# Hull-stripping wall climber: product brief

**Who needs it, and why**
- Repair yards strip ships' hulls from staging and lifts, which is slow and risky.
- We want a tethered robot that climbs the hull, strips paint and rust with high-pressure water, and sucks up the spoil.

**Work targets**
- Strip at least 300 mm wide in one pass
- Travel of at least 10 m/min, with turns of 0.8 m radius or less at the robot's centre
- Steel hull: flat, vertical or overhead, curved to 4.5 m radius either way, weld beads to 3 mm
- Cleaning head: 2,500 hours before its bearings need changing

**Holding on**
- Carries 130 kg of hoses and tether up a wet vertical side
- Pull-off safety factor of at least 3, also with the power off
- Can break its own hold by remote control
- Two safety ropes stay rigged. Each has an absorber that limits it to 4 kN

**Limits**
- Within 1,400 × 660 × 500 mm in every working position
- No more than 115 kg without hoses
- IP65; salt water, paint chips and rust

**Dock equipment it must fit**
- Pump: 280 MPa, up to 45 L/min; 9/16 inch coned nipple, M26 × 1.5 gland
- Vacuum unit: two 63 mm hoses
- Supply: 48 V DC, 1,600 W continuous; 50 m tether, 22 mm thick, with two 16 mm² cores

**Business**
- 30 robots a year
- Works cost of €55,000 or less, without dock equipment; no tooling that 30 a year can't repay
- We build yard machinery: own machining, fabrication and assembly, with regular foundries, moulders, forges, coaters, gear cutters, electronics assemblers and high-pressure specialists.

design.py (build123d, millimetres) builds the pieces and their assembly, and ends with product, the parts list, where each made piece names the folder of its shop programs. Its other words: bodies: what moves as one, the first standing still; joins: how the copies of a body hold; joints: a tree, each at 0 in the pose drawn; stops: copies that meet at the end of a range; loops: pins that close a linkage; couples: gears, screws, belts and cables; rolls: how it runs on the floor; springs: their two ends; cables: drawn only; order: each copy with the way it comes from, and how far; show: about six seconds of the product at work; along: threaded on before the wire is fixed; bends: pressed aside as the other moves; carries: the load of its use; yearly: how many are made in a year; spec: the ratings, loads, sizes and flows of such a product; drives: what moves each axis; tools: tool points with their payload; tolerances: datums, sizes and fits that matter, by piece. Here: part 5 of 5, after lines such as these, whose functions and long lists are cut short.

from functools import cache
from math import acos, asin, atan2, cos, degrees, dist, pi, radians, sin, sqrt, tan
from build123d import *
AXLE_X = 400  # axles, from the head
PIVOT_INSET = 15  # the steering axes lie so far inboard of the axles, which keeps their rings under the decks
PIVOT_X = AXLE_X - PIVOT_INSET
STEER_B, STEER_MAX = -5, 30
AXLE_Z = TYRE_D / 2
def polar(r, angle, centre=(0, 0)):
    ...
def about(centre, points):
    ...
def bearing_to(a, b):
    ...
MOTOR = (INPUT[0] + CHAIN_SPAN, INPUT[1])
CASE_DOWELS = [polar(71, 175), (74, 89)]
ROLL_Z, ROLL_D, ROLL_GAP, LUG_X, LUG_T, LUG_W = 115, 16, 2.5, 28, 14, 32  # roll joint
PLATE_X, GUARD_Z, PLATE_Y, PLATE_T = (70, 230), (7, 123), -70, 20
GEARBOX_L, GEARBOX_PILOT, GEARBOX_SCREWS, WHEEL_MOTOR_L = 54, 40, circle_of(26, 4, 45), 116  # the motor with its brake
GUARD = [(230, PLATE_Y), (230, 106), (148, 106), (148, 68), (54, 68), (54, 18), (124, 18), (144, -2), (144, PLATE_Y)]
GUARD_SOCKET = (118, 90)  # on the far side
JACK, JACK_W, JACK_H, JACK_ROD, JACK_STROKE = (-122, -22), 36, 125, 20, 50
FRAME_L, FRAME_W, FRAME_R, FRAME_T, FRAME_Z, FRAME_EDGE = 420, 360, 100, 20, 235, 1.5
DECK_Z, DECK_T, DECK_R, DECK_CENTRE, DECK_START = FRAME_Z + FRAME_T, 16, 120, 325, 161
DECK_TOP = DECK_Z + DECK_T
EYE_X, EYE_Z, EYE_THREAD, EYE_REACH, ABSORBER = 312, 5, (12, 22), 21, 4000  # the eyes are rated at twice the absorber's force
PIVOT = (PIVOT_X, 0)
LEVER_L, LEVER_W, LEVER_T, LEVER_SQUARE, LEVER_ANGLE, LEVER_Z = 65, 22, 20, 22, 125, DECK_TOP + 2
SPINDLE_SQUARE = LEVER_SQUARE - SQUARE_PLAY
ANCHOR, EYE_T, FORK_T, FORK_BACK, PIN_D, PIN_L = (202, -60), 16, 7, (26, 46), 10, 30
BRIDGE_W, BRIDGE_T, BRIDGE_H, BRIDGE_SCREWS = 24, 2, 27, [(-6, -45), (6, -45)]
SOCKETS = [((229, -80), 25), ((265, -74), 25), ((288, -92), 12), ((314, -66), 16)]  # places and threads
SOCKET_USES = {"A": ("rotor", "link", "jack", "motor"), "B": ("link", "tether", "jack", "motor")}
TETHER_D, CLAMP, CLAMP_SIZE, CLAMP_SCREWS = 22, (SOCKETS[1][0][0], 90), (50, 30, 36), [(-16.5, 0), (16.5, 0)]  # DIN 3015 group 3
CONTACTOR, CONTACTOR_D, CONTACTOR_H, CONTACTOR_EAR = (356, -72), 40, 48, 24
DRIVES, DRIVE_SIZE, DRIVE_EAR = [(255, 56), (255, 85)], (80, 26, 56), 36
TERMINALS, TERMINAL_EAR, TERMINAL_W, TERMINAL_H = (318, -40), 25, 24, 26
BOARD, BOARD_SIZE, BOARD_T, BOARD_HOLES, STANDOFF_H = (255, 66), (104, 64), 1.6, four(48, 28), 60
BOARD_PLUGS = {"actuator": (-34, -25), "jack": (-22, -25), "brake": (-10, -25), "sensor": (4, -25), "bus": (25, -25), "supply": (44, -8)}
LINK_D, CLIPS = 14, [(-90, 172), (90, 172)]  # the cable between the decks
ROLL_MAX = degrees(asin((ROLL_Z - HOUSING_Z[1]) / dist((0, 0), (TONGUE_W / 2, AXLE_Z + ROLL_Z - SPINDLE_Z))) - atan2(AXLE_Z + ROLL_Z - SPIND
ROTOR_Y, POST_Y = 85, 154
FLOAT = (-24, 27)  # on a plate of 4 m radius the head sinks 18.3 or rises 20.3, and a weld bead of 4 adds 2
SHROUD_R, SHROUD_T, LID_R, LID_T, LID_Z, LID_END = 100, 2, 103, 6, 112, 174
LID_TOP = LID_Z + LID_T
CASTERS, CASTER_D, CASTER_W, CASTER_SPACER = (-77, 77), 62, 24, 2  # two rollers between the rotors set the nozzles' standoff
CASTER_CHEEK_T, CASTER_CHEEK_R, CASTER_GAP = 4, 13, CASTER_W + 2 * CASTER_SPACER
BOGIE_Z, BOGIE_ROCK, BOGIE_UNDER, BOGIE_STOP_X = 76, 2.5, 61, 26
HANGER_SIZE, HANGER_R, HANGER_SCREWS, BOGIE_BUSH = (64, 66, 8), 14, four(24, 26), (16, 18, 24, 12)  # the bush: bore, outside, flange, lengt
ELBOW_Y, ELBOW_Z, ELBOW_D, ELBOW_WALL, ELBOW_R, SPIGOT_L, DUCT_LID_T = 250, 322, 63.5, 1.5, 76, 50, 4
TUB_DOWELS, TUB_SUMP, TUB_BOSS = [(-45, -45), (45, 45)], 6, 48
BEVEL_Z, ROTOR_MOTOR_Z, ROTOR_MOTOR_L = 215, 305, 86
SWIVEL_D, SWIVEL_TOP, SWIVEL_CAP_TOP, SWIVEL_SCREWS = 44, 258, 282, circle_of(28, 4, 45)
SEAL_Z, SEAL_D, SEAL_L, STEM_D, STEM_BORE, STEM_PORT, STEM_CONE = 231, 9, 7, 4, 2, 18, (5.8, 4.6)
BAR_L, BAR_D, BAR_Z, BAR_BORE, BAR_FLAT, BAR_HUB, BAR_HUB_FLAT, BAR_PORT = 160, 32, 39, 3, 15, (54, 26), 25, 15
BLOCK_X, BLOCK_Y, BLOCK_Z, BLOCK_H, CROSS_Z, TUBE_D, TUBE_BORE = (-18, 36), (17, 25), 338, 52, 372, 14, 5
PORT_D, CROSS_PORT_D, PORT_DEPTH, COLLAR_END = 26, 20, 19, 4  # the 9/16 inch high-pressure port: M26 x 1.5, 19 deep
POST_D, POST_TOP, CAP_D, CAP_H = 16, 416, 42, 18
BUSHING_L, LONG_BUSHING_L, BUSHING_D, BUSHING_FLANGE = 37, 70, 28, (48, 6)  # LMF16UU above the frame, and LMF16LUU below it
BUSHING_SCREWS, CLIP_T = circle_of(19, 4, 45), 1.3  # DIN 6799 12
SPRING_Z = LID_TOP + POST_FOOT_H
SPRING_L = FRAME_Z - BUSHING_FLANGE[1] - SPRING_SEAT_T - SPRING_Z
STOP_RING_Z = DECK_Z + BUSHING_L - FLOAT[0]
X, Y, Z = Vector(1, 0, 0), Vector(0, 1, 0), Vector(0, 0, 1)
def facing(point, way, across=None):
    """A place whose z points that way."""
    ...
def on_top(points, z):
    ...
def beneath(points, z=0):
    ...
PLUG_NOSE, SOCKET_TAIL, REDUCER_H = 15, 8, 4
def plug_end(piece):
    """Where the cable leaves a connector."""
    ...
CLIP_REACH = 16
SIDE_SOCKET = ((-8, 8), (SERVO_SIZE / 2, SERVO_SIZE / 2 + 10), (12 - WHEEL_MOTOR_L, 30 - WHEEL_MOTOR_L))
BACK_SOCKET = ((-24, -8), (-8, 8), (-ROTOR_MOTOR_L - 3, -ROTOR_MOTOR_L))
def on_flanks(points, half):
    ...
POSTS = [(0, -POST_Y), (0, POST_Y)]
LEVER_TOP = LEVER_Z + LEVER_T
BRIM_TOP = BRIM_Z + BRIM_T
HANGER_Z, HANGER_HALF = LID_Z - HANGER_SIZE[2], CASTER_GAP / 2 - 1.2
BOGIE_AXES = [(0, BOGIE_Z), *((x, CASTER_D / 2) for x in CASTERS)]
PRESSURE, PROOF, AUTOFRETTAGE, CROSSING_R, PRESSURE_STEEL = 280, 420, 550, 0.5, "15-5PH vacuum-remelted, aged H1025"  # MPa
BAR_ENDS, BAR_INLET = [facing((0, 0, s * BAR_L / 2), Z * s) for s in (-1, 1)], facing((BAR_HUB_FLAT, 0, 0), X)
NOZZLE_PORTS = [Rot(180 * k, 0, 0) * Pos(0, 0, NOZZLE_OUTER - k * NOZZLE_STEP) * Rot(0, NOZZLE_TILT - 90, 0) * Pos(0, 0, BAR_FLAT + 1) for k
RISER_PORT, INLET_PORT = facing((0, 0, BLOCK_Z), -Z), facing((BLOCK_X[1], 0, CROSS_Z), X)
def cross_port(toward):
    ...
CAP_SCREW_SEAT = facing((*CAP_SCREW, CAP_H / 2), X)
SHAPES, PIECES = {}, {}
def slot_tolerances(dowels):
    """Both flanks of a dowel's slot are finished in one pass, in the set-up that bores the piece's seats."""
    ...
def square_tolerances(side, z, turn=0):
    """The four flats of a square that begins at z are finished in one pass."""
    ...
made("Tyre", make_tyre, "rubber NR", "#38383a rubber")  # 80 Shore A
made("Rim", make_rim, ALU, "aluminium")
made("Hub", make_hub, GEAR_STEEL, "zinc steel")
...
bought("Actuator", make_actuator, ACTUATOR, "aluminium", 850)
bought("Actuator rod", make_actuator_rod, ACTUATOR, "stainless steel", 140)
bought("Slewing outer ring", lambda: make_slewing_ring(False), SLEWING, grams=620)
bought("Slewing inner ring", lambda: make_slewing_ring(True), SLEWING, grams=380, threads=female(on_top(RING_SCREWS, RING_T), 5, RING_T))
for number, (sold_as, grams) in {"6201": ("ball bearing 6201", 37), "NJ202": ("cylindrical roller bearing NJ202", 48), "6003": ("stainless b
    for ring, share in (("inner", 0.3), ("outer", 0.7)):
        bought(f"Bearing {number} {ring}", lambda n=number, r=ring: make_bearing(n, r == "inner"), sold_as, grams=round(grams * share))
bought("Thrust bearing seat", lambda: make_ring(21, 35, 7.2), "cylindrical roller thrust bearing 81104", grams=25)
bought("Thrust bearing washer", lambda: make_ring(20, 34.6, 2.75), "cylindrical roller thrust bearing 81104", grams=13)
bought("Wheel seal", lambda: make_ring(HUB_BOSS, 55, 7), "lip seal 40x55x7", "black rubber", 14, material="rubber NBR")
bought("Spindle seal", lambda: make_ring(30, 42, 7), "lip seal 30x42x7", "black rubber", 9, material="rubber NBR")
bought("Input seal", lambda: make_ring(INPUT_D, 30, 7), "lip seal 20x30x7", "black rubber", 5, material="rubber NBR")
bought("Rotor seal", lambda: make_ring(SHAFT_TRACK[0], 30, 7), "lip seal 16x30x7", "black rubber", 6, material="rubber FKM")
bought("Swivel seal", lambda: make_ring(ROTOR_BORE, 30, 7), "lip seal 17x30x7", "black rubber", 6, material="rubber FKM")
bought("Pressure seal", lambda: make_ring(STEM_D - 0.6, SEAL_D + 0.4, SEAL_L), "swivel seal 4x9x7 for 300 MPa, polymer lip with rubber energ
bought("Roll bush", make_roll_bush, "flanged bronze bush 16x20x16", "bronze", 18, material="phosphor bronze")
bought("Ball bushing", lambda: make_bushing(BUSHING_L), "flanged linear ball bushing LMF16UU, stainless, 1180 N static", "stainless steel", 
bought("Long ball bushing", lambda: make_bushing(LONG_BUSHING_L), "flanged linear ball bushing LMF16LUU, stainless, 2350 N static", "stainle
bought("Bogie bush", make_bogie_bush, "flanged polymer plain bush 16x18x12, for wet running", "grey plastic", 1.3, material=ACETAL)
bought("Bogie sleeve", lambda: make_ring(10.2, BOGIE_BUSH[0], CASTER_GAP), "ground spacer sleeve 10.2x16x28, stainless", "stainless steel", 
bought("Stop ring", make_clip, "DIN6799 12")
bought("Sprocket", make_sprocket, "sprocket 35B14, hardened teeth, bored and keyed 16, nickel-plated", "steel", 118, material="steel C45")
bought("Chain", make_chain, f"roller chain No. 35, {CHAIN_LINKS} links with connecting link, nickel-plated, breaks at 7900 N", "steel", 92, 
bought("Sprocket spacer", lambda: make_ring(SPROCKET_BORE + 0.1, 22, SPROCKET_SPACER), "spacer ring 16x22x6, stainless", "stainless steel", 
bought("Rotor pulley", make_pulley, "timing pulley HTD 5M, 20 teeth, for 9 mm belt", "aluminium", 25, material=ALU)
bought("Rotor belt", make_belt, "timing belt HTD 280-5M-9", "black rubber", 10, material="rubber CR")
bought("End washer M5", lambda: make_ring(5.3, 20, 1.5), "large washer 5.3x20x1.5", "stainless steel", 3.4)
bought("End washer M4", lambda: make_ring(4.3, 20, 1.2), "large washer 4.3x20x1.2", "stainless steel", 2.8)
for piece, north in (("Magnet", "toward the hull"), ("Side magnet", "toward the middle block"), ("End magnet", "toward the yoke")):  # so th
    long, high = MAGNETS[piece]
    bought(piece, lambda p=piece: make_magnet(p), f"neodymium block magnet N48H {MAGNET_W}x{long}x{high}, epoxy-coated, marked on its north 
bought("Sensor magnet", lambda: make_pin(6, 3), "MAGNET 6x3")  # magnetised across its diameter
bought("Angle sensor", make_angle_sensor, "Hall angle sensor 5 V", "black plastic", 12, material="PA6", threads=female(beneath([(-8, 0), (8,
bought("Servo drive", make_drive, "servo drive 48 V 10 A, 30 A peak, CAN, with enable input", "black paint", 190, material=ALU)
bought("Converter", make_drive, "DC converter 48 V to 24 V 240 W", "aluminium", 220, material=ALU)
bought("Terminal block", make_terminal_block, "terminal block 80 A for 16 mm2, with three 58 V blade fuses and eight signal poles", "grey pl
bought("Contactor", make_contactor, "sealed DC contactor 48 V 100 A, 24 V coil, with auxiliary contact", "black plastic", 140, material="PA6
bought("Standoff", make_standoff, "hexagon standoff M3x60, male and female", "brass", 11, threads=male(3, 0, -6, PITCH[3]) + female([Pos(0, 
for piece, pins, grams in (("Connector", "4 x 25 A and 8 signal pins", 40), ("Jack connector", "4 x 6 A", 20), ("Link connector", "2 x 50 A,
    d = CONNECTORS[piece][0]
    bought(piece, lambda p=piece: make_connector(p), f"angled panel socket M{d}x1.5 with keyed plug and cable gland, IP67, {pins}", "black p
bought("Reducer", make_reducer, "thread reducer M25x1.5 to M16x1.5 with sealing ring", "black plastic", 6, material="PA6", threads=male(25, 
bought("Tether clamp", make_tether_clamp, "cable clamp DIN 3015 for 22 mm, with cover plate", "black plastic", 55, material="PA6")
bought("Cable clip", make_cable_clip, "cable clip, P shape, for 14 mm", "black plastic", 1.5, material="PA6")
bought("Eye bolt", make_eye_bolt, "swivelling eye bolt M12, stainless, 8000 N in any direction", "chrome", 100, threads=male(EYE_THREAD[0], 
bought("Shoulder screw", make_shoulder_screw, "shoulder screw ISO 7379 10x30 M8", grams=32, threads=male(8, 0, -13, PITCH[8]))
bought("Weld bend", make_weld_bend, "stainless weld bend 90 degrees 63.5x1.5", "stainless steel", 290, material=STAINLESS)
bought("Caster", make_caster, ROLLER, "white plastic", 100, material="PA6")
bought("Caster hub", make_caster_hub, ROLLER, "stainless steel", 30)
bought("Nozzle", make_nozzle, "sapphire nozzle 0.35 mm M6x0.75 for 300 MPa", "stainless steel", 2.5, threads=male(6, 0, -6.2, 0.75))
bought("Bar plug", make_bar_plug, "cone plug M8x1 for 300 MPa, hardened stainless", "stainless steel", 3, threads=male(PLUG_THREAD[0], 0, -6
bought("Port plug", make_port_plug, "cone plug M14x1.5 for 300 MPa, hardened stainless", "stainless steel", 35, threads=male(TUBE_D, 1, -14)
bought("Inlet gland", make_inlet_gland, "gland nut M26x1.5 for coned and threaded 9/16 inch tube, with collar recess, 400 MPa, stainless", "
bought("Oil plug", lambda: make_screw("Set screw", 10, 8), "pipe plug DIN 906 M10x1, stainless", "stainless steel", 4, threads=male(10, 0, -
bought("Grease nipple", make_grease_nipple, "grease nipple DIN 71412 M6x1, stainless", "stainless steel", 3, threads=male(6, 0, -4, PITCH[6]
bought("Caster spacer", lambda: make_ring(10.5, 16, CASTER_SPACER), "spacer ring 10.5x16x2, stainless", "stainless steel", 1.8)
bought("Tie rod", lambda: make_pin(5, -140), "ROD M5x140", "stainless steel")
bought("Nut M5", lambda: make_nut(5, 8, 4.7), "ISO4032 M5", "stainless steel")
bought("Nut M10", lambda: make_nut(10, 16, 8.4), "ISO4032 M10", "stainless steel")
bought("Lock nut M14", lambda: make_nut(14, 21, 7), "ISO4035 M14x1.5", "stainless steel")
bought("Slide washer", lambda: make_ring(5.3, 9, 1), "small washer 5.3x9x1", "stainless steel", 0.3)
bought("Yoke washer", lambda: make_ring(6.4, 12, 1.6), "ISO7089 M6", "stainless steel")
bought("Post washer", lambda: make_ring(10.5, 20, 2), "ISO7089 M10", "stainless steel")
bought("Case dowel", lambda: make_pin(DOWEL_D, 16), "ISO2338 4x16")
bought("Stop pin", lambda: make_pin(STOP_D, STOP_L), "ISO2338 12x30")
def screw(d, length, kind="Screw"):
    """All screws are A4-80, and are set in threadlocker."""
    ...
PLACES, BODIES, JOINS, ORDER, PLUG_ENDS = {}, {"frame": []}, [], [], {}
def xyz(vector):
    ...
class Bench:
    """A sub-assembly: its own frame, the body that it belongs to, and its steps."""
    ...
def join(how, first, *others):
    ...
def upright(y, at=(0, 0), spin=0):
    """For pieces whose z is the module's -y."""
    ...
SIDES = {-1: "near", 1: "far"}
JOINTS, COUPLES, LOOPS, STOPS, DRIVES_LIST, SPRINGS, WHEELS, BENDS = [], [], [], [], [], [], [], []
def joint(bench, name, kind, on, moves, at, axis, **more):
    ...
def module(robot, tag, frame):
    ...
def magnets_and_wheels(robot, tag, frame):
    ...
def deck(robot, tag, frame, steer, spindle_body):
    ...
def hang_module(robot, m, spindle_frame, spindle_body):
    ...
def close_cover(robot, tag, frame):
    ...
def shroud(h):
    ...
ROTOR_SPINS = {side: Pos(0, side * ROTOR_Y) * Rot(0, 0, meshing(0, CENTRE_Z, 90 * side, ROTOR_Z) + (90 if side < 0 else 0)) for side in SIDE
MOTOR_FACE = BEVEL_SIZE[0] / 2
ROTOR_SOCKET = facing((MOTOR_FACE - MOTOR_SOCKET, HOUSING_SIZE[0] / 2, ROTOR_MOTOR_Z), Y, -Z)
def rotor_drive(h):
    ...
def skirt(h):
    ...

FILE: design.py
def casters_and_bars(h):
    g, pivot, half = h.aside("bogie", body="bogie"), BOGIE_AXES[0], CASTER_GAP / 2
    cheek = g.put("Caster cheek", upright(-half))
    g.several(screw(10, 50), [upright(-half - CASTER_CHEEK_T, at) for at in BOGIE_AXES], 55)
    g.put("Bogie sleeve", upright(half, pivot), Y, 50)
    s = g.aside("bogie hanger with bushes", body="head")
    hanger = s.put("Bogie hanger", Pos(0, 0, LID_Z))
    join("press", hanger, *s.several("Bogie bush", on_flanks([pivot], HANGER_HALF), 20))
    g.fit(s, Y, 70)
    joint(h, "bogie", "hinge", "head", "bogie", (0, 0, BOGIE_Z), Y, range=[-BOGIE_ROCK, BOGIE_ROCK], holds_by="load", after={"head float": 4})  # it rocks as a roller lifts the head
    STOPS.extend({"joint": "bogie", "at": s * BOGIE_ROCK, "between": [cheek, hanger]} for s in SIDES)
    for tag, at in zip("AB", BOGIE_AXES[1:]):
        name = f"caster {tag}"
        g.put("Caster spacer", upright(-CASTER_W / 2, at), Y, 50)
        roller = g.unit([("Caster", upright(0, at), name), ("Caster hub", upright(0, at))], Y, 50)[0]
        g.put("Caster spacer", upright(half, at), Y, 30)
        joint(h, name, "hinge", "bogie", name, (at[0], 0, at[1]), Y)
        WHEELS.append([name, roller])
    g.put("Caster cheek", upright(half + CASTER_CHEEK_T), Y, 30)
    g.several("Nut M10", [facing((x, half + CASTER_CHEEK_T, z), Y) for x, z in BOGIE_AXES], 20)
    h.fit(g, -Z, 120)
    h.several(screw(6, 12), beneath(HANGER_SCREWS, HANGER_Z + 1.5), 110)
    for side in SIDES:
        b = h.aside(f"{SIDES[side]} nozzle bar", ROTOR_SPINS[side] * facing((0, 0, BAR_Z), X, Z), f"{SIDES[side]} rotor")
        b.put("Nozzle bar")
        b.several("Bar plug", BAR_ENDS, 30)
        b.several("Nozzle", NOZZLE_PORTS, 20)
        h.fit(b, -Z, 30)


def manifold(h):
    g = h.aside("manifold")
    g.put("Cross tube", facing((0, 0, CROSS_Z), Y))
    g.put("Inlet block", Pos(0, ROTOR_Y), Y, 30)
    g.put("Cross gland", Pos(0, ROTOR_Y) * cross_port(-1), -Y, 170)
    g.put("Elbow block", Pos(0, -ROTOR_Y), -Y, 30)
    for side in SIDES:
        axis = Pos(0, side * ROTOR_Y)
        g.put("Riser", axis, -Z, 40)
        g.put("Gland nut", axis * RISER_PORT, -Z, 110)
        g.put("Lock nut M14", axis * Pos(0, 0, SWIVEL_CAP_TOP), -Z, 35)
    g.put("Inlet gland", Pos(0, ROTOR_Y) * INLET_PORT, X, 30)
    g.put("Port plug", Pos(0, -ROTOR_Y) * INLET_PORT, X, 30)
    h.fit(g, Z, 100)  # the risers are turned in by their flats while their gland nuts are loose


def head(robot):
    h, guides = robot.aside("head", body="head"), []
    shroud(h)
    for at in POSTS:
        guides += [(at, h.put("Post foot", Pos(*at, LID_TOP), Z, 250), h.put("Post", Pos(*at), Z, 250))]
        h.several("Post washer", beneath([at], LID_Z), 70)
        h.several(screw(10, 25), beneath([at], LID_Z - 2), 90)
    rotor_drive(h)
    manifold(h)
    skirt(h)
    casters_and_bars(h)
    for at in POSTS:
        spring = h.put("Spring", Pos(*at, SPRING_Z), Z, 300)
        h.put("Spring seat", Pos(*at, SPRING_Z + SPRING_L), Z, 240, "frame")
        lower = h.put("Long ball bushing", *beneath([at], FRAME_Z), Z, 260, "frame")
        SPRINGS.append({"copy": spring, "from": ["head", [*at, SPRING_Z]], "to": ["frame", [*at, SPRING_Z + SPRING_L]]})

    robot.fit(h, -Z, 420)
    for at, foot, post in guides:  # all four bushings line themselves up on the posts before they are screwed down
        upper = robot.put("Ball bushing", Pos(*at, DECK_Z), Z, 180)
        robot.several(screw(4, 40), on_top(about(at, BUSHING_SCREWS), DECK_Z + BUSHING_FLANGE[1]), 200)
        ring = robot.put("Stop ring", Pos(*at, STOP_RING_Z), -X, 30, "head")
        join("clamp", robot.put("Post cap", Pos(*at, POST_TOP - CAP_H), Z, 30, "head"), post)
        robot.several(screw(4, 20), [Pos(*at, POST_TOP - CAP_H) * CAP_SCREW_SEAT], 30, "head")
    joint(robot, "head float", "slide", "frame", "head", (0, POST_Y, FRAME_Z), Z, range=list(FLOAT), holds_by="load")
    STOPS.extend({"joint": "head float", "at": at, "between": pair} for at, pair in zip(FLOAT, ([ring, upper], [foot, lower])))


DECK_FRAMES, STEERED = {"A": Rot(0, 0, 180), "B": Pos()}, {"A": 0, "B": STEER_B}
MODULE_FRAMES = {"A": Pos(-AXLE_X, 0, AXLE_Z), "B": Pos(PIVOT_X, 0, AXLE_Z) * Rot(0, 0, STEER_B) * Pos(PIVOT_INSET, 0, 0)}
SPINDLE_BODIES = {"A": "module A", "B": "spindle B"}


def lay_out():
    robot = Bench(Pos(), "frame", ORDER)
    robot.put("Frame", Pos(0, 0, FRAME_Z))
    for at in CLIPS:
        robot.put("Cable clip", facing((*at, FRAME_Z), -Z, -X), -Z, 20)
    robot.several(screw(4, 8, "Button screw"), beneath(CLIPS, FRAME_Z - 1.5), 20)
    for tag, frame in DECK_FRAMES.items():
        deck(robot, tag, frame, STEERED[tag], SPINDLE_BODIES[tag])
    head(robot)
    joint(Bench(MODULE_FRAMES["B"], None, None), "roll B", "hinge", "spindle B", "module B", (0, 0, ROLL_Z), X, range=[-round(ROLL_MAX, 1), round(ROLL_MAX, 1)], holds_by="load")
    for tag, frame in DECK_FRAMES.items():
        hang_module(robot, module(robot, tag, MODULE_FRAMES[tag]), frame * Pos(*PIVOT) * Rot(0, 0, STEERED[tag]), SPINDLE_BODIES[tag])
    for tag, frame in DECK_FRAMES.items():
        close_cover(robot, tag, frame)
    for tag, frame in MODULE_FRAMES.items():
        magnets_and_wheels(robot, tag, frame)


lay_out()


def copies(piece):
    shape = SHAPES[piece]()
    return [place * shape for place in PLACES[piece]]


# ---------------------------------------------------------------- cables
CABLES = []


def cable(d, *runs):
    """Each run is (body, frame, corners); corners are bent at 3.2 diameters, and the cable hangs free between two runs."""
    through = []
    for body, frame, corners in runs:
        points = [(frame * Pos(*c)).position for c in corners]
        ways = [(b - a).normalized() for a, b in zip(points, points[1:])]
        stations = [(points[0], ways[0])]
        for corner, a, b in zip(points[1:], ways, ways[1:]):
            back = 3.2 * d * tan(radians(a.get_angle(b)) / 2)
            stations += [(corner - a * back, a), (corner + b * back, b)]
        through += [[body, xyz(p), xyz(way)] for p, way in stations + [(points[-1], ways[-1])]]
    CABLES.append({"d": d, "finish": "black rubber", "through": through})


def arch(start, end, z):
    return [start, (*start[:2], z), (*end[:2], z), end]


def wire_deck(tag):
    """Under a cover."""
    frame, plugs = DECK_FRAMES[tag], {name: (*about(BOARD, [at])[0], DECK_TOP + STANDOFF_H + BOARD_T) for name, at in BOARD_PLUGS.items()}
    lead = lambda d, corners: cable(d, ("frame", frame, corners))
    tails = {name: (*at, DECK_Z + SOCKET_TAIL) for name, (at, _) in zip(SOCKET_USES[tag], SOCKETS)}
    (x, y), roof, inlet = TERMINALS, DECK_TOP + 88, DRIVES[0][0] + DRIVE_SIZE[0] / 2 - 4
    drive_y = [at[1] - 8 for at in DRIVES]
    pin = lambda name, dx, dy: (tails[name][0] + dx, tails[name][1] + dy, tails[name][2])
    pole = lambda dx, dy: (x + dx, y + dy, DECK_TOP + TERMINAL_H)
    stud = lambda dx, dy: (CONTACTOR[0] + dx, CONTACTOR[1] + dy, DECK_TOP + CONTACTOR_H)
    for d, k in ((5.5, -1), (5.5, 0), (5, 1)):  # the link's two cores of 6 mm2, and its 24 V pair with the signals
        lead(d, arch(pin("link", -2 * k, 7 * k), pole(-6, 7 * k), DECK_TOP + 62))
    if tag == "B":
        lead(7, arch(pin("tether", -3, -6), stud(-6, -8), DECK_TOP + 72))  # 16 mm2: plus to the contactor, on to the fuses, and minus
        lead(7, arch(stud(10, 4), pole(6, -6), DECK_TOP + 72))
        lead(7, arch(pin("tether", 3, 6), pole(-14, 2), DECK_TOP + 50))
        lead(4, arch(pin("tether", 6, -2), pole(-16, -8), DECK_TOP + 42))  # CAN and both stop loops
        lead(3, arch(stud(4, 15), pole(17, 0), DECK_TOP + 60))  # the contactor's coil
    for lane, socket_y, upper in zip((x - 9.5, x - 5.2), drive_y, (3, 3 if tag == "A" else 4)):
        for d, low in ((4, DECK_TOP + 6), (upper, DECK_TOP + 11.5)):  # the 48 V flat twin of 2.5 mm2; over it a drive's CAN and enable lead, or the converter's 24 V twin
            lead(d, [(lane, y + TERMINAL_W / 2, low), (lane, socket_y - 24, low), (lane, socket_y, low + 13), (inlet, socket_y, low + 13)])
    for name, lane, high, socket_y in zip(("motor", "rotor"), (x - 4, x + 4), (roof - 11, roof - 3), drive_y):
        if name in tails:
            lead(7, [*arch(tails[name], (lane, socket_y), high)[:3], (lane, socket_y, DECK_TOP + 32), (inlet, socket_y, DECK_TOP + 32)])
    lead(3, arch(tails["jack"], plugs["jack"], roof + 7))
    lead(3, arch(pin("motor", -5.5, 0), plugs["brake"], roof + 4))
    lead(3.5, arch(pole(4, 7), plugs["bus"], roof + 4))
    lead(3.5, arch(pole(11, 7), plugs["supply"], roof + 7.5))
    sensor = (PIVOT_X - BRIDGE_W / 2, 0, DECK_TOP + BRIDGE_H + 8)
    lead(2.5, [sensor, (sensor[0] - 9, 0, sensor[2]), *arch((sensor[0] - 9, 0), plugs["sensor"], roof + 4)[1:]])
    aim = Pos(*ANCHOR, LEVER_TOP + EYE_T / 2) * Rot(0, 0, bearing_to(ANCHOR, polar(LEVER_L, LEVER_ANGLE + STEERED[tag], PIVOT)))
    end = plugs["actuator"]
    cable(3, (f"actuator {tag}", frame * aim, [(80, 17.5, 32), (80, 20, 32)]), ("frame", frame, [(end[0] + 14, end[1] - 8, roof - 5), (*end[:2], roof - 5), end]))


def wire_outside():
    low, world, clip_y = FRAME_Z - LINK_D / 2 - 0.8, Pos(), CLIPS[0][1] + CLIP_REACH
    a, b, rotor, tether = PLUG_ENDS["A", "link"], PLUG_ENDS["B", "link"], PLUG_ENDS["A", "rotor"], PLUG_ENDS["B", "tether"]
    half = [(170, clip_y, b[2]), (110, clip_y, low)]
    cable(LINK_D, ("frame", world, [b, (b[0], clip_y, b[2]), *half, *((-x, y, z) for x, y, z in half[::-1]), (a[0], clip_y, a[2]), a]))
    cable(TETHER_D, ("frame", world, [tether, (tether[0], CLAMP[1] + CLAMP_SIZE[1] / 2, tether[2])]))  # from its clamp it runs on to the dock

    plug, tail = (ROTOR_SOCKET * Pos(*plug_end("Connector"))).position, (ROTOR_SOCKET * Pos(0, 0, -SOCKET_TAIL)).position
    cable(8, ("frame", world, [rotor, (rotor[0], 132, FRAME_Z - 1), (-200, 132, FRAME_Z - 5), (-150, 110, FRAME_Z - 5)]), ("head", world, [plug - Z * 30, plug]))
    back = (MOTOR_FACE + BACK_SOCKET[2][0], sum(BACK_SOCKET[0]) / 2, ROTOR_MOTOR_Z)
    cable(7, ("head", world, [tail - X * 3.5, (tail.X - 3.5, *back[1:]), back]))

    (x, high), wall, (reach, _, drop) = GUARD_SOCKET, GUARD[3][1], plug_end("Connector")
    to_motor = [(0, 70, ROLL_Z + 3), (18, 70, ROLL_Z + 3), (x - reach - 26, wall + 8 + drop, high), (x - reach, wall + 8 + drop, high)]
    to_jack = [(0, 44, 104), (-14, 44, 104), (-40, 58, 102), (-115, 52, 20), (JACK[0] - 43, JACK[1] + 42, -12), (JACK[0] - 43, JACK[1] + 19, -12)]
    over = MOTOR[1] + sum(SIDE_SOCKET[1]) / 2
    in_guard = [(x, wall, high), *((u, 40, z) for u, z in ((x, high), (70, high), (70, 25), (135, 25), (135, over), (MOTOR[0], over))), (MOTOR[0], PLATE_Y + GEARBOX_L - SIDE_SOCKET[2][1], over)]
    for tag, frame in MODULE_FRAMES.items():  # both cables reach the module close to its spindle, in a loop that has slack for all of the steering
        body, axle, motor, jack = f"module {tag}", frame.position.X, PLUG_ENDS[tag, "motor"], PLUG_ENDS[tag, "jack"]
        lane = jack[0] + (6 if tag == "B" else 0)  # past the tether's clamp
        cable(8, ("frame", world, [motor, (motor[0], 136, motor[2]), (axle, 136, motor[2])]), (body, frame, to_motor))
        cable(5, ("frame", world, [jack, (lane, 150, jack[2]), ((lane + axle) / 2, 150, jack[2] - 16), (axle, 150, jack[2] - 16)]), (body, frame, to_jack))
        cable(7, (body, frame, in_guard))


wire_deck("A")
wire_deck("B")
wire_outside()


if __name__ == "__main__":
    assembly = Compound(children=[
        *copies("Tyre"),  # Tyre
        *copies("Rim"),  # Rim
        *copies("Hub"),  # Hub
        *copies("Hub cap"),  # Hub cap
        *copies("Half shaft"),  # Half shaft
        *copies("Axle tube"),  # Axle tube
        *copies("Near case"),  # Near case
        *copies("Far case"),  # Far case
        *copies("Input neck"),  # Input neck
        *copies("Input shaft"),  # Input shaft
        *copies("Layshaft"),  # Layshaft
        *copies("Lay gear"),  # Lay gear
        *copies("Crown gear"),  # Crown gear
        *copies("Cheek"),  # Cheek
        *copies("Magnet carrier"),  # Magnet carrier
        *copies("Housing top"),  # Housing top
        *copies("Hose bracket"),  # Hose bracket
        *copies("Roll pin"),  # Roll pin
        *copies("Roll shim"),  # Roll shim
        *copies("Jack foot"),  # Jack foot
        *copies("Strap leg"),  # Strap leg
        *copies("Strap top"),  # Strap top
        *copies("Yoke"),  # Yoke
        *copies("Magnet shell"),  # Magnet shell
        *copies("Shell side"),  # Shell side
        *copies("Magnet partition"),  # Magnet partition
        *copies("Drive plate"),  # Drive plate
        *copies("Motor slide"),  # Motor slide
        *copies("Chain cover"),  # Chain cover
        *copies("Guard end wall"),  # Guard end wall
        *copies("Guard wing wall"),  # Guard wing wall
        *copies("Guard inner wall"),  # Guard inner wall
        *copies("Guard plate"),  # Guard plate
        *copies("Guard flange"),  # Guard flange
        *copies("Socket boss"),  # Socket boss
        *copies("Frame"),  # Frame
        *copies("Deck"),  # Deck
        *copies("Cover"),  # Cover
        *copies("Pane"),  # Pane
        *copies("Gasket"),  # Gasket
        *copies("Spindle"),  # Spindle
        *copies("Lever"),  # Lever
        *copies("Anchor"),  # Anchor
        *copies("Sensor bridge"),  # Sensor bridge
        *copies("Axis board"),  # Axis board
        *copies("Brim"),  # Brim
        *copies("Shroud wall"),  # Shroud wall
        *copies("Shroud lid"),  # Shroud lid
        *copies("Duct front"),  # Duct front
        *copies("Duct back"),  # Duct back
        *copies("Right duct side"),  # Right duct side
        *copies("Left duct side"),  # Left duct side
        *copies("Duct top"),  # Duct top
        *copies("Hose spigot"),  # Hose spigot
        *copies("Skirt"),  # Skirt
        *copies("Skirt ring"),  # Skirt ring
        *copies("Skirt hoop"),  # Skirt hoop
        *copies("Hoop guide"),  # Hoop guide
        *copies("Hoop spring"),  # Hoop spring
        *copies("Caster cheek"),  # Caster cheek
        *copies("Bogie hanger"),  # Bogie hanger
        *copies("Rotor case"),  # Rotor case
        *copies("Rotor case cover"),  # Rotor case cover
        *copies("Centre gear"),  # Centre gear
        *copies("Centre hub"),  # Centre hub
        *copies("Rotor gear"),  # Rotor gear
        *copies("Motor plate"),  # Motor plate
        *copies("Belt case"),  # Belt case
        *copies("Motor housing"),  # Motor housing
        *copies("Finned cap"),  # Finned cap
        *copies("Motor base"),  # Motor base
        *copies("Swivel body"),  # Swivel body
        *copies("Swivel cap"),  # Swivel cap
        *copies("Backup ring"),  # Backup ring
        *copies("Seal stem"),  # Seal stem
        *copies("Rotor shaft"),  # Rotor shaft
        *copies("Nozzle bar"),  # Nozzle bar
        *copies("Inlet block"),  # Inlet block
        *copies("Elbow block"),  # Elbow block
        *copies("Cross tube"),  # Cross tube
        *copies("Riser"),  # Riser
        *copies("Gland nut"),  # Gland nut

        *copies("Cross gland"),  # Cross gland
        *copies("Post"),  # Post
        *copies("Post foot"),  # Post foot
        *copies("Spring"),  # Spring
        *copies("Spring seat"),  # Spring seat
        *copies("Post cap"),  # Post cap
        *copies("Wheel motor"),  # Wheel motor
        *copies("Wheel motor shaft"),  # Wheel motor shaft
        *copies("Rotor motor"),  # Rotor motor
        *copies("Rotor motor shaft"),  # Rotor motor shaft
        *copies("Planetary"),  # Planetary
        *copies("Planetary input"),  # Planetary input
        *copies("Planetary output"),  # Planetary output
        *copies("Differential"),  # Differential
        *copies("Near side gear"),  # Near side gear
        *copies("Far side gear"),  # Far side gear
        *copies("Bevel gearbox"),  # Bevel gearbox
        *copies("Bevel output"),  # Bevel output
        *copies("Bevel input"),  # Bevel input
        *copies("Jack"),  # Jack
        *copies("Jack rod"),  # Jack rod
        *copies("Actuator"),  # Actuator
        *copies("Actuator rod"),  # Actuator rod
        *copies("Slewing outer ring"),  # Slewing outer ring
        *copies("Slewing inner ring"),  # Slewing inner ring
        *copies("Bearing 6201 inner"),  # Bearing 6201 inner
        *copies("Bearing 6201 outer"),  # Bearing 6201 outer
        *copies("Bearing NJ202 inner"),  # Bearing NJ202 inner
        *copies("Bearing NJ202 outer"),  # Bearing NJ202 outer
        *copies("Bearing 6003 inner"),  # Bearing 6003 inner
        *copies("Bearing 6003 outer"),  # Bearing 6003 outer
        *copies("Bearing 6006 inner"),  # Bearing 6006 inner
        *copies("Bearing 6006 outer"),  # Bearing 6006 outer
        *copies("Bearing 6906 inner"),  # Bearing 6906 inner
        *copies("Bearing 6906 outer"),  # Bearing 6906 outer
        *copies("Thrust bearing seat"),  # Thrust bearing seat
        *copies("Thrust bearing washer"),  # Thrust bearing washer
        *copies("Wheel seal"),  # Wheel seal
        *copies("Spindle seal"),  # Spindle seal
        *copies("Input seal"),  # Input seal
        *copies("Rotor seal"),  # Rotor seal
        *copies("Swivel seal"),  # Swivel seal
        *copies("Pressure seal"),  # Pressure seal
        *copies("Roll bush"),  # Roll bush
        *copies("Ball bushing"),  # Ball bushing
        *copies("Long ball bushing"),  # Long ball bushing
        *copies("Bogie bush"),  # Bogie bush
        *copies("Bogie sleeve"),  # Bogie sleeve
        *copies("Stop ring"),  # Stop ring
        *copies("Sprocket"),  # Sprocket
        *copies("Chain"),  # Chain
        *copies("Sprocket spacer"),  # Sprocket spacer
        *copies("Rotor pulley"),  # Rotor pulley
        *copies("Rotor belt"),  # Rotor belt
        *copies("End washer M5"),  # End washer M5
        *copies("End washer M4"),  # End washer M4
        *copies("Magnet"),  # Magnet
        *copies("Side magnet"),  # Side magnet
        *copies("End magnet"),  # End magnet
        *copies("Sensor magnet"),  # Sensor magnet
        *copies("Angle sensor"),  # Angle sensor
        *copies("Servo drive"),  # Servo drive
        *copies("Converter"),  # Converter
        *copies("Terminal block"),  # Terminal block
        *copies("Contactor"),  # Contactor
        *copies("Standoff"),  # Standoff
        *copies("Connector"),  # Connector
        *copies("Jack connector"),  # Jack connector
        *copies("Link connector"),  # Link connector
        *copies("Tether connector"),  # Tether connector
        *copies("Reducer"),  # Reducer
        *copies("Tether clamp"),  # Tether clamp
        *copies("Cable clip"),  # Cable clip
        *copies("Eye bolt"),  # Eye bolt
        *copies("Shoulder screw"),  # Shoulder screw
        *copies("Weld bend"),  # Weld bend
        *copies("Caster"),  # Caster
        *copies("Caster hub"),  # Caster hub
        *copies("Nozzle"),  # Nozzle
        *copies("Bar plug"),  # Bar plug
        *copies("Port plug"),  # Port plug
        *copies("Inlet gland"),  # Inlet gland
        *copies("Oil plug"),  # Oil plug
        *copies("Grease nipple"),  # Grease nipple
        *copies("Caster spacer"),  # Caster spacer
        *copies("Tie rod"),  # Tie rod
        *copies("Nut M5"),  # Nut M5
        *copies("Nut M10"),  # Nut M10
        *copies("Lock nut M14"),  # Lock nut M14
        *copies("Slide washer"),  # Slide washer
        *copies("Yoke washer"),  # Yoke washer
        *copies("Post washer"),  # Post washer
        *copies("Case dowel"),  # Case dowel
        *copies("Stop pin"),  # Stop pin
        *copies("Button screw M4x8"),  # Button screw M4x8
        *copies("Screw M5x16"),  # Screw M5x16
        *copies("Screw M5x25"),  # Screw M5x25
        *copies("Set screw M6x10"),  # Set screw M6x10
        *copies("Screw M6x20"),  # Screw M6x20
        *copies("Button screw M3x6"),  # Button screw M3x6
        *copies("Screw M4x8"),  # Screw M4x8
        *copies("Screw M3x8"),  # Screw M3x8
        *copies("Screw M8x20"),  # Screw M8x20
        *copies("Screw M6x45"),  # Screw M6x45
        *copies("Screw M10x25"),  # Screw M10x25
        *copies("Screw M6x10"),  # Screw M6x10
        *copies("Key 5x10"),  # Key 5x10
        *copies("Button screw M4x12"),  # Button screw M4x12
        *copies("Button screw M4x10"),  # Button screw M4x10
        *copies("Flat screw M5x10"),  # Flat screw M5x10
        *copies("Key 5x12"),  # Key 5x12
        *copies("Screw M4x20"),  # Screw M4x20
        *copies("Screw M6x55"),  # Screw M6x55
        *copies("Screw M5x45"),  # Screw M5x45
        *copies("Flat screw M4x14"),  # Flat screw M4x14
        *copies("Screw M10x50"),  # Screw M10x50
        *copies("Screw M6x12"),  # Screw M6x12
        *copies("Screw M4x40"),  # Screw M4x40
        *copies("Key 6x10"),  # Key 6x10
        *copies("Screw M5x30"),  # Screw M5x30
        *copies("Key 8x25"),  # Key 8x25
        *copies("Screw M6x35"),  # Screw M6x35
        *copies("Flat screw M6x20"),  # Flat screw M6x20
        *copies("Screw M6x16"),  # Screw M6x16
        *copies("Screw M5x20"),  # Screw M5x20
        *copies("Screw M5x12"),  # Screw M5x12
        *copies("Flat screw M5x45"),  # Flat screw M5x45
        *copies("Flat screw M5x16"),  # Flat screw M5x16
        *copies("Key 5x16"),  # Key 5x16
        *copies("Button screw M5x10"),  # Button screw M5x10
        *copies("Button screw M3x10"),  # Button screw M3x10
        *copies("Screw M4x22"),  # Screw M4x22
        *copies("Set screw M8x20"),  # Set screw M8x20
        *copies("Screw M6x25"),  # Screw M6x25
        *copies("Screw M6x18"),  # Screw M6x18
    ])

product = {
    "name": "Magnetic hull-derusting crawler",
    "yearly": 30,
    "pieces": PIECES,
    "bodies": BODIES,
    "joins": JOINS,
    "tolerances": {
        "Near case": slot_tolerances(CASE_DOWELS),
        "Rotor case cover": slot_tolerances(TUB_DOWELS),
        "Spindle": square_tolerances(SPINDLE_SQUARE, LEVER_Z),
        "Lever": square_tolerances(LEVER_SQUARE, 0, -LEVER_ANGLE),
    },
    "joints": JOINTS,
    "stops": STOPS,
    "loops": LOOPS,
    "couples": COUPLES,
    "springs": SPRINGS,
    "bends": BENDS,
    "drives": DRIVES_LIST,
    "rolls": {"along": [1, 0, 0], "wheels": WHEELS},
    "tools": [{"on": "Eye bolt-3", "at": [0, -DECK_R - EYE_REACH, DECK_Z + EYE_Z], "payload_kg": 130}],  # hoses and tether, on the bridle between the two lower eyes
    "carries": [{"on": ["Eye bolt-2", "Eye bolt-3"], "newtons": 1300}],
    # Rails
    #   48 V, 35 A rated and 60 A peak: from the dockside cabinet, which holds the 63 A fuse and the braking resistor, by the tether
    #   (2 x 16 mm2, 70 A pins, clamped under deck B) and the contactor to deck B's terminal block. That fuses the wheel drive (20 A),
    #   the converter (7.5 A) and the link cable to deck A (40 A; 2 x 6 mm2, 50 A pins, 37 A peak). The block of deck A fuses its
    #   wheel drive (20 A) and the rotor drive (25 A). The drives' supply leads have 2.5 mm2, the motor cables 1.5 mm2 and 25 A pins.
    #   24 V, 10 A: from the converter by a twin of 2.5 mm2 to deck B's terminal block, and on to both axis boards (link cable, 2 x 1 mm2);
    #   each board has a 7.5 A fuse.
    #   5 V, 0.5 A: from each board's regulator to its controller, CAN transceiver, tilt sensor and steering sensor.
    # Loads
    #   Wheel motors A and B, 10 A, held to 9 A on average while it steers, limited to 17 A, with encoders: the first servo drive of each deck, by the 8 mm hybrid cable and the guard's connector.
    #   Their brakes, 24 V 0.3 A: the brake switch of each board, by two cores of the same cable.
    #   Rotor motor, 10 A, limited to 20 A, with encoder: the second servo drive of deck A, by the 8 mm hybrid cable and the head's connector.
    #   Each servo drive takes CAN and its enable from the bus plug of its deck's board, by the terminal block and a 3 mm lead of two pairs.
    #   Steering actuators, 24 V 2.1 A, and jacks, 24 V 1.7 A: two H-bridges on each board, by a 3 mm lead and a 5 mm cable.
    #   Steering sensors, 5 V: an analogue input of each board, by a 2.5 mm lead.
    #   Stop button, on the operator's remote: it opens two 24 V loops that run from the dock through the tether. One holds the
    #   contactor, which takes the 48 V from all drives and the converter, so that the brakes fall in; its auxiliary contact reports back.
    #   The other holds a relay on each board, which feeds the bridges, the brakes and the drives' enable. The pump on the dock dumps its pressure.
    "cables": CABLES,
    "order": ORDER,
    "show": [
        {"move": {"roll": 250, "near rotor": 720}, "seconds": 1.5, "steady": True},
        {"move": {"roll": 400, "near rotor": 1440, "steering A": -25, "steering B": 30}, "seconds": 1.5, "steady": True},
        {"move": {"roll": 550, "near rotor": 2160, "steering A": 25, "steering B": -20, "head float": 14}, "seconds": 1.5, "steady": True},
        {"move": {"steering A": 0, "steering B": 0, "head float": 0, "jack A": 15, "jack B": 15}, "seconds": 1.5},
    ],
    "spec": {
        "grams": 90000,
        "size": [1220, 592, POST_TOP],
        "volts": 48,
        "watts": 1600,
        "ip": 65,
        "flows": [
            {"of": "water", "bar": 10 * PRESSURE, "in": [BLOCK_X[1] - PORT_DEPTH - 5, ROTOR_Y, CROSS_Z], "out": [0, y, BAR_Z], "bore": STEM_BORE} for y in (-ROTOR_Y, ROTOR_Y)
        ] + [{"of": "air", "bar": 0.5, "in": [0, s * LID_END, BRIM_TOP + 20], "out": [ELBOW_R + SPIGOT_L - 5, s * ELBOW_Y, ELBOW_Z], "bore": 40} for s in SIDES],
        "loads": [
            {"on": "Eye bolt-1", "newtons": ABSORBER, "way": [0, 1, 0]},  # robot and hoses fall into a pair of ropes
            {"on": "Eye bolt-2", "newtons": ABSORBER, "way": [-1, 0, 0]},
            {"on": "Eye bolt-3", "newtons": 1300, "way": [0, -1, 0]},  # all of the hoses on one leg of the bridle
            {"on": "Hose bracket-1", "newtons": 1300, "way": [-1, 0, 0]},
            *({"on": f"{piece}-1", "newtons": 200, "way": [1, 0, 0]} for piece in ("Inlet block", "Hose spigot")),  # the hoses' slack loops
            {"on": "Yoke-1", "newtons": 2250, "way": [0, 0, -1]},
            *({"in": f"{piece}-1", "bar": 10 * PRESSURE} for piece in ("Inlet block", "Cross tube", "Riser", "Swivel cap", "Seal stem", "Rotor shaft", "Nozzle bar")),
        ],
        "mates": [["Inlet block-1", "M26x1.5"]],
    },
}
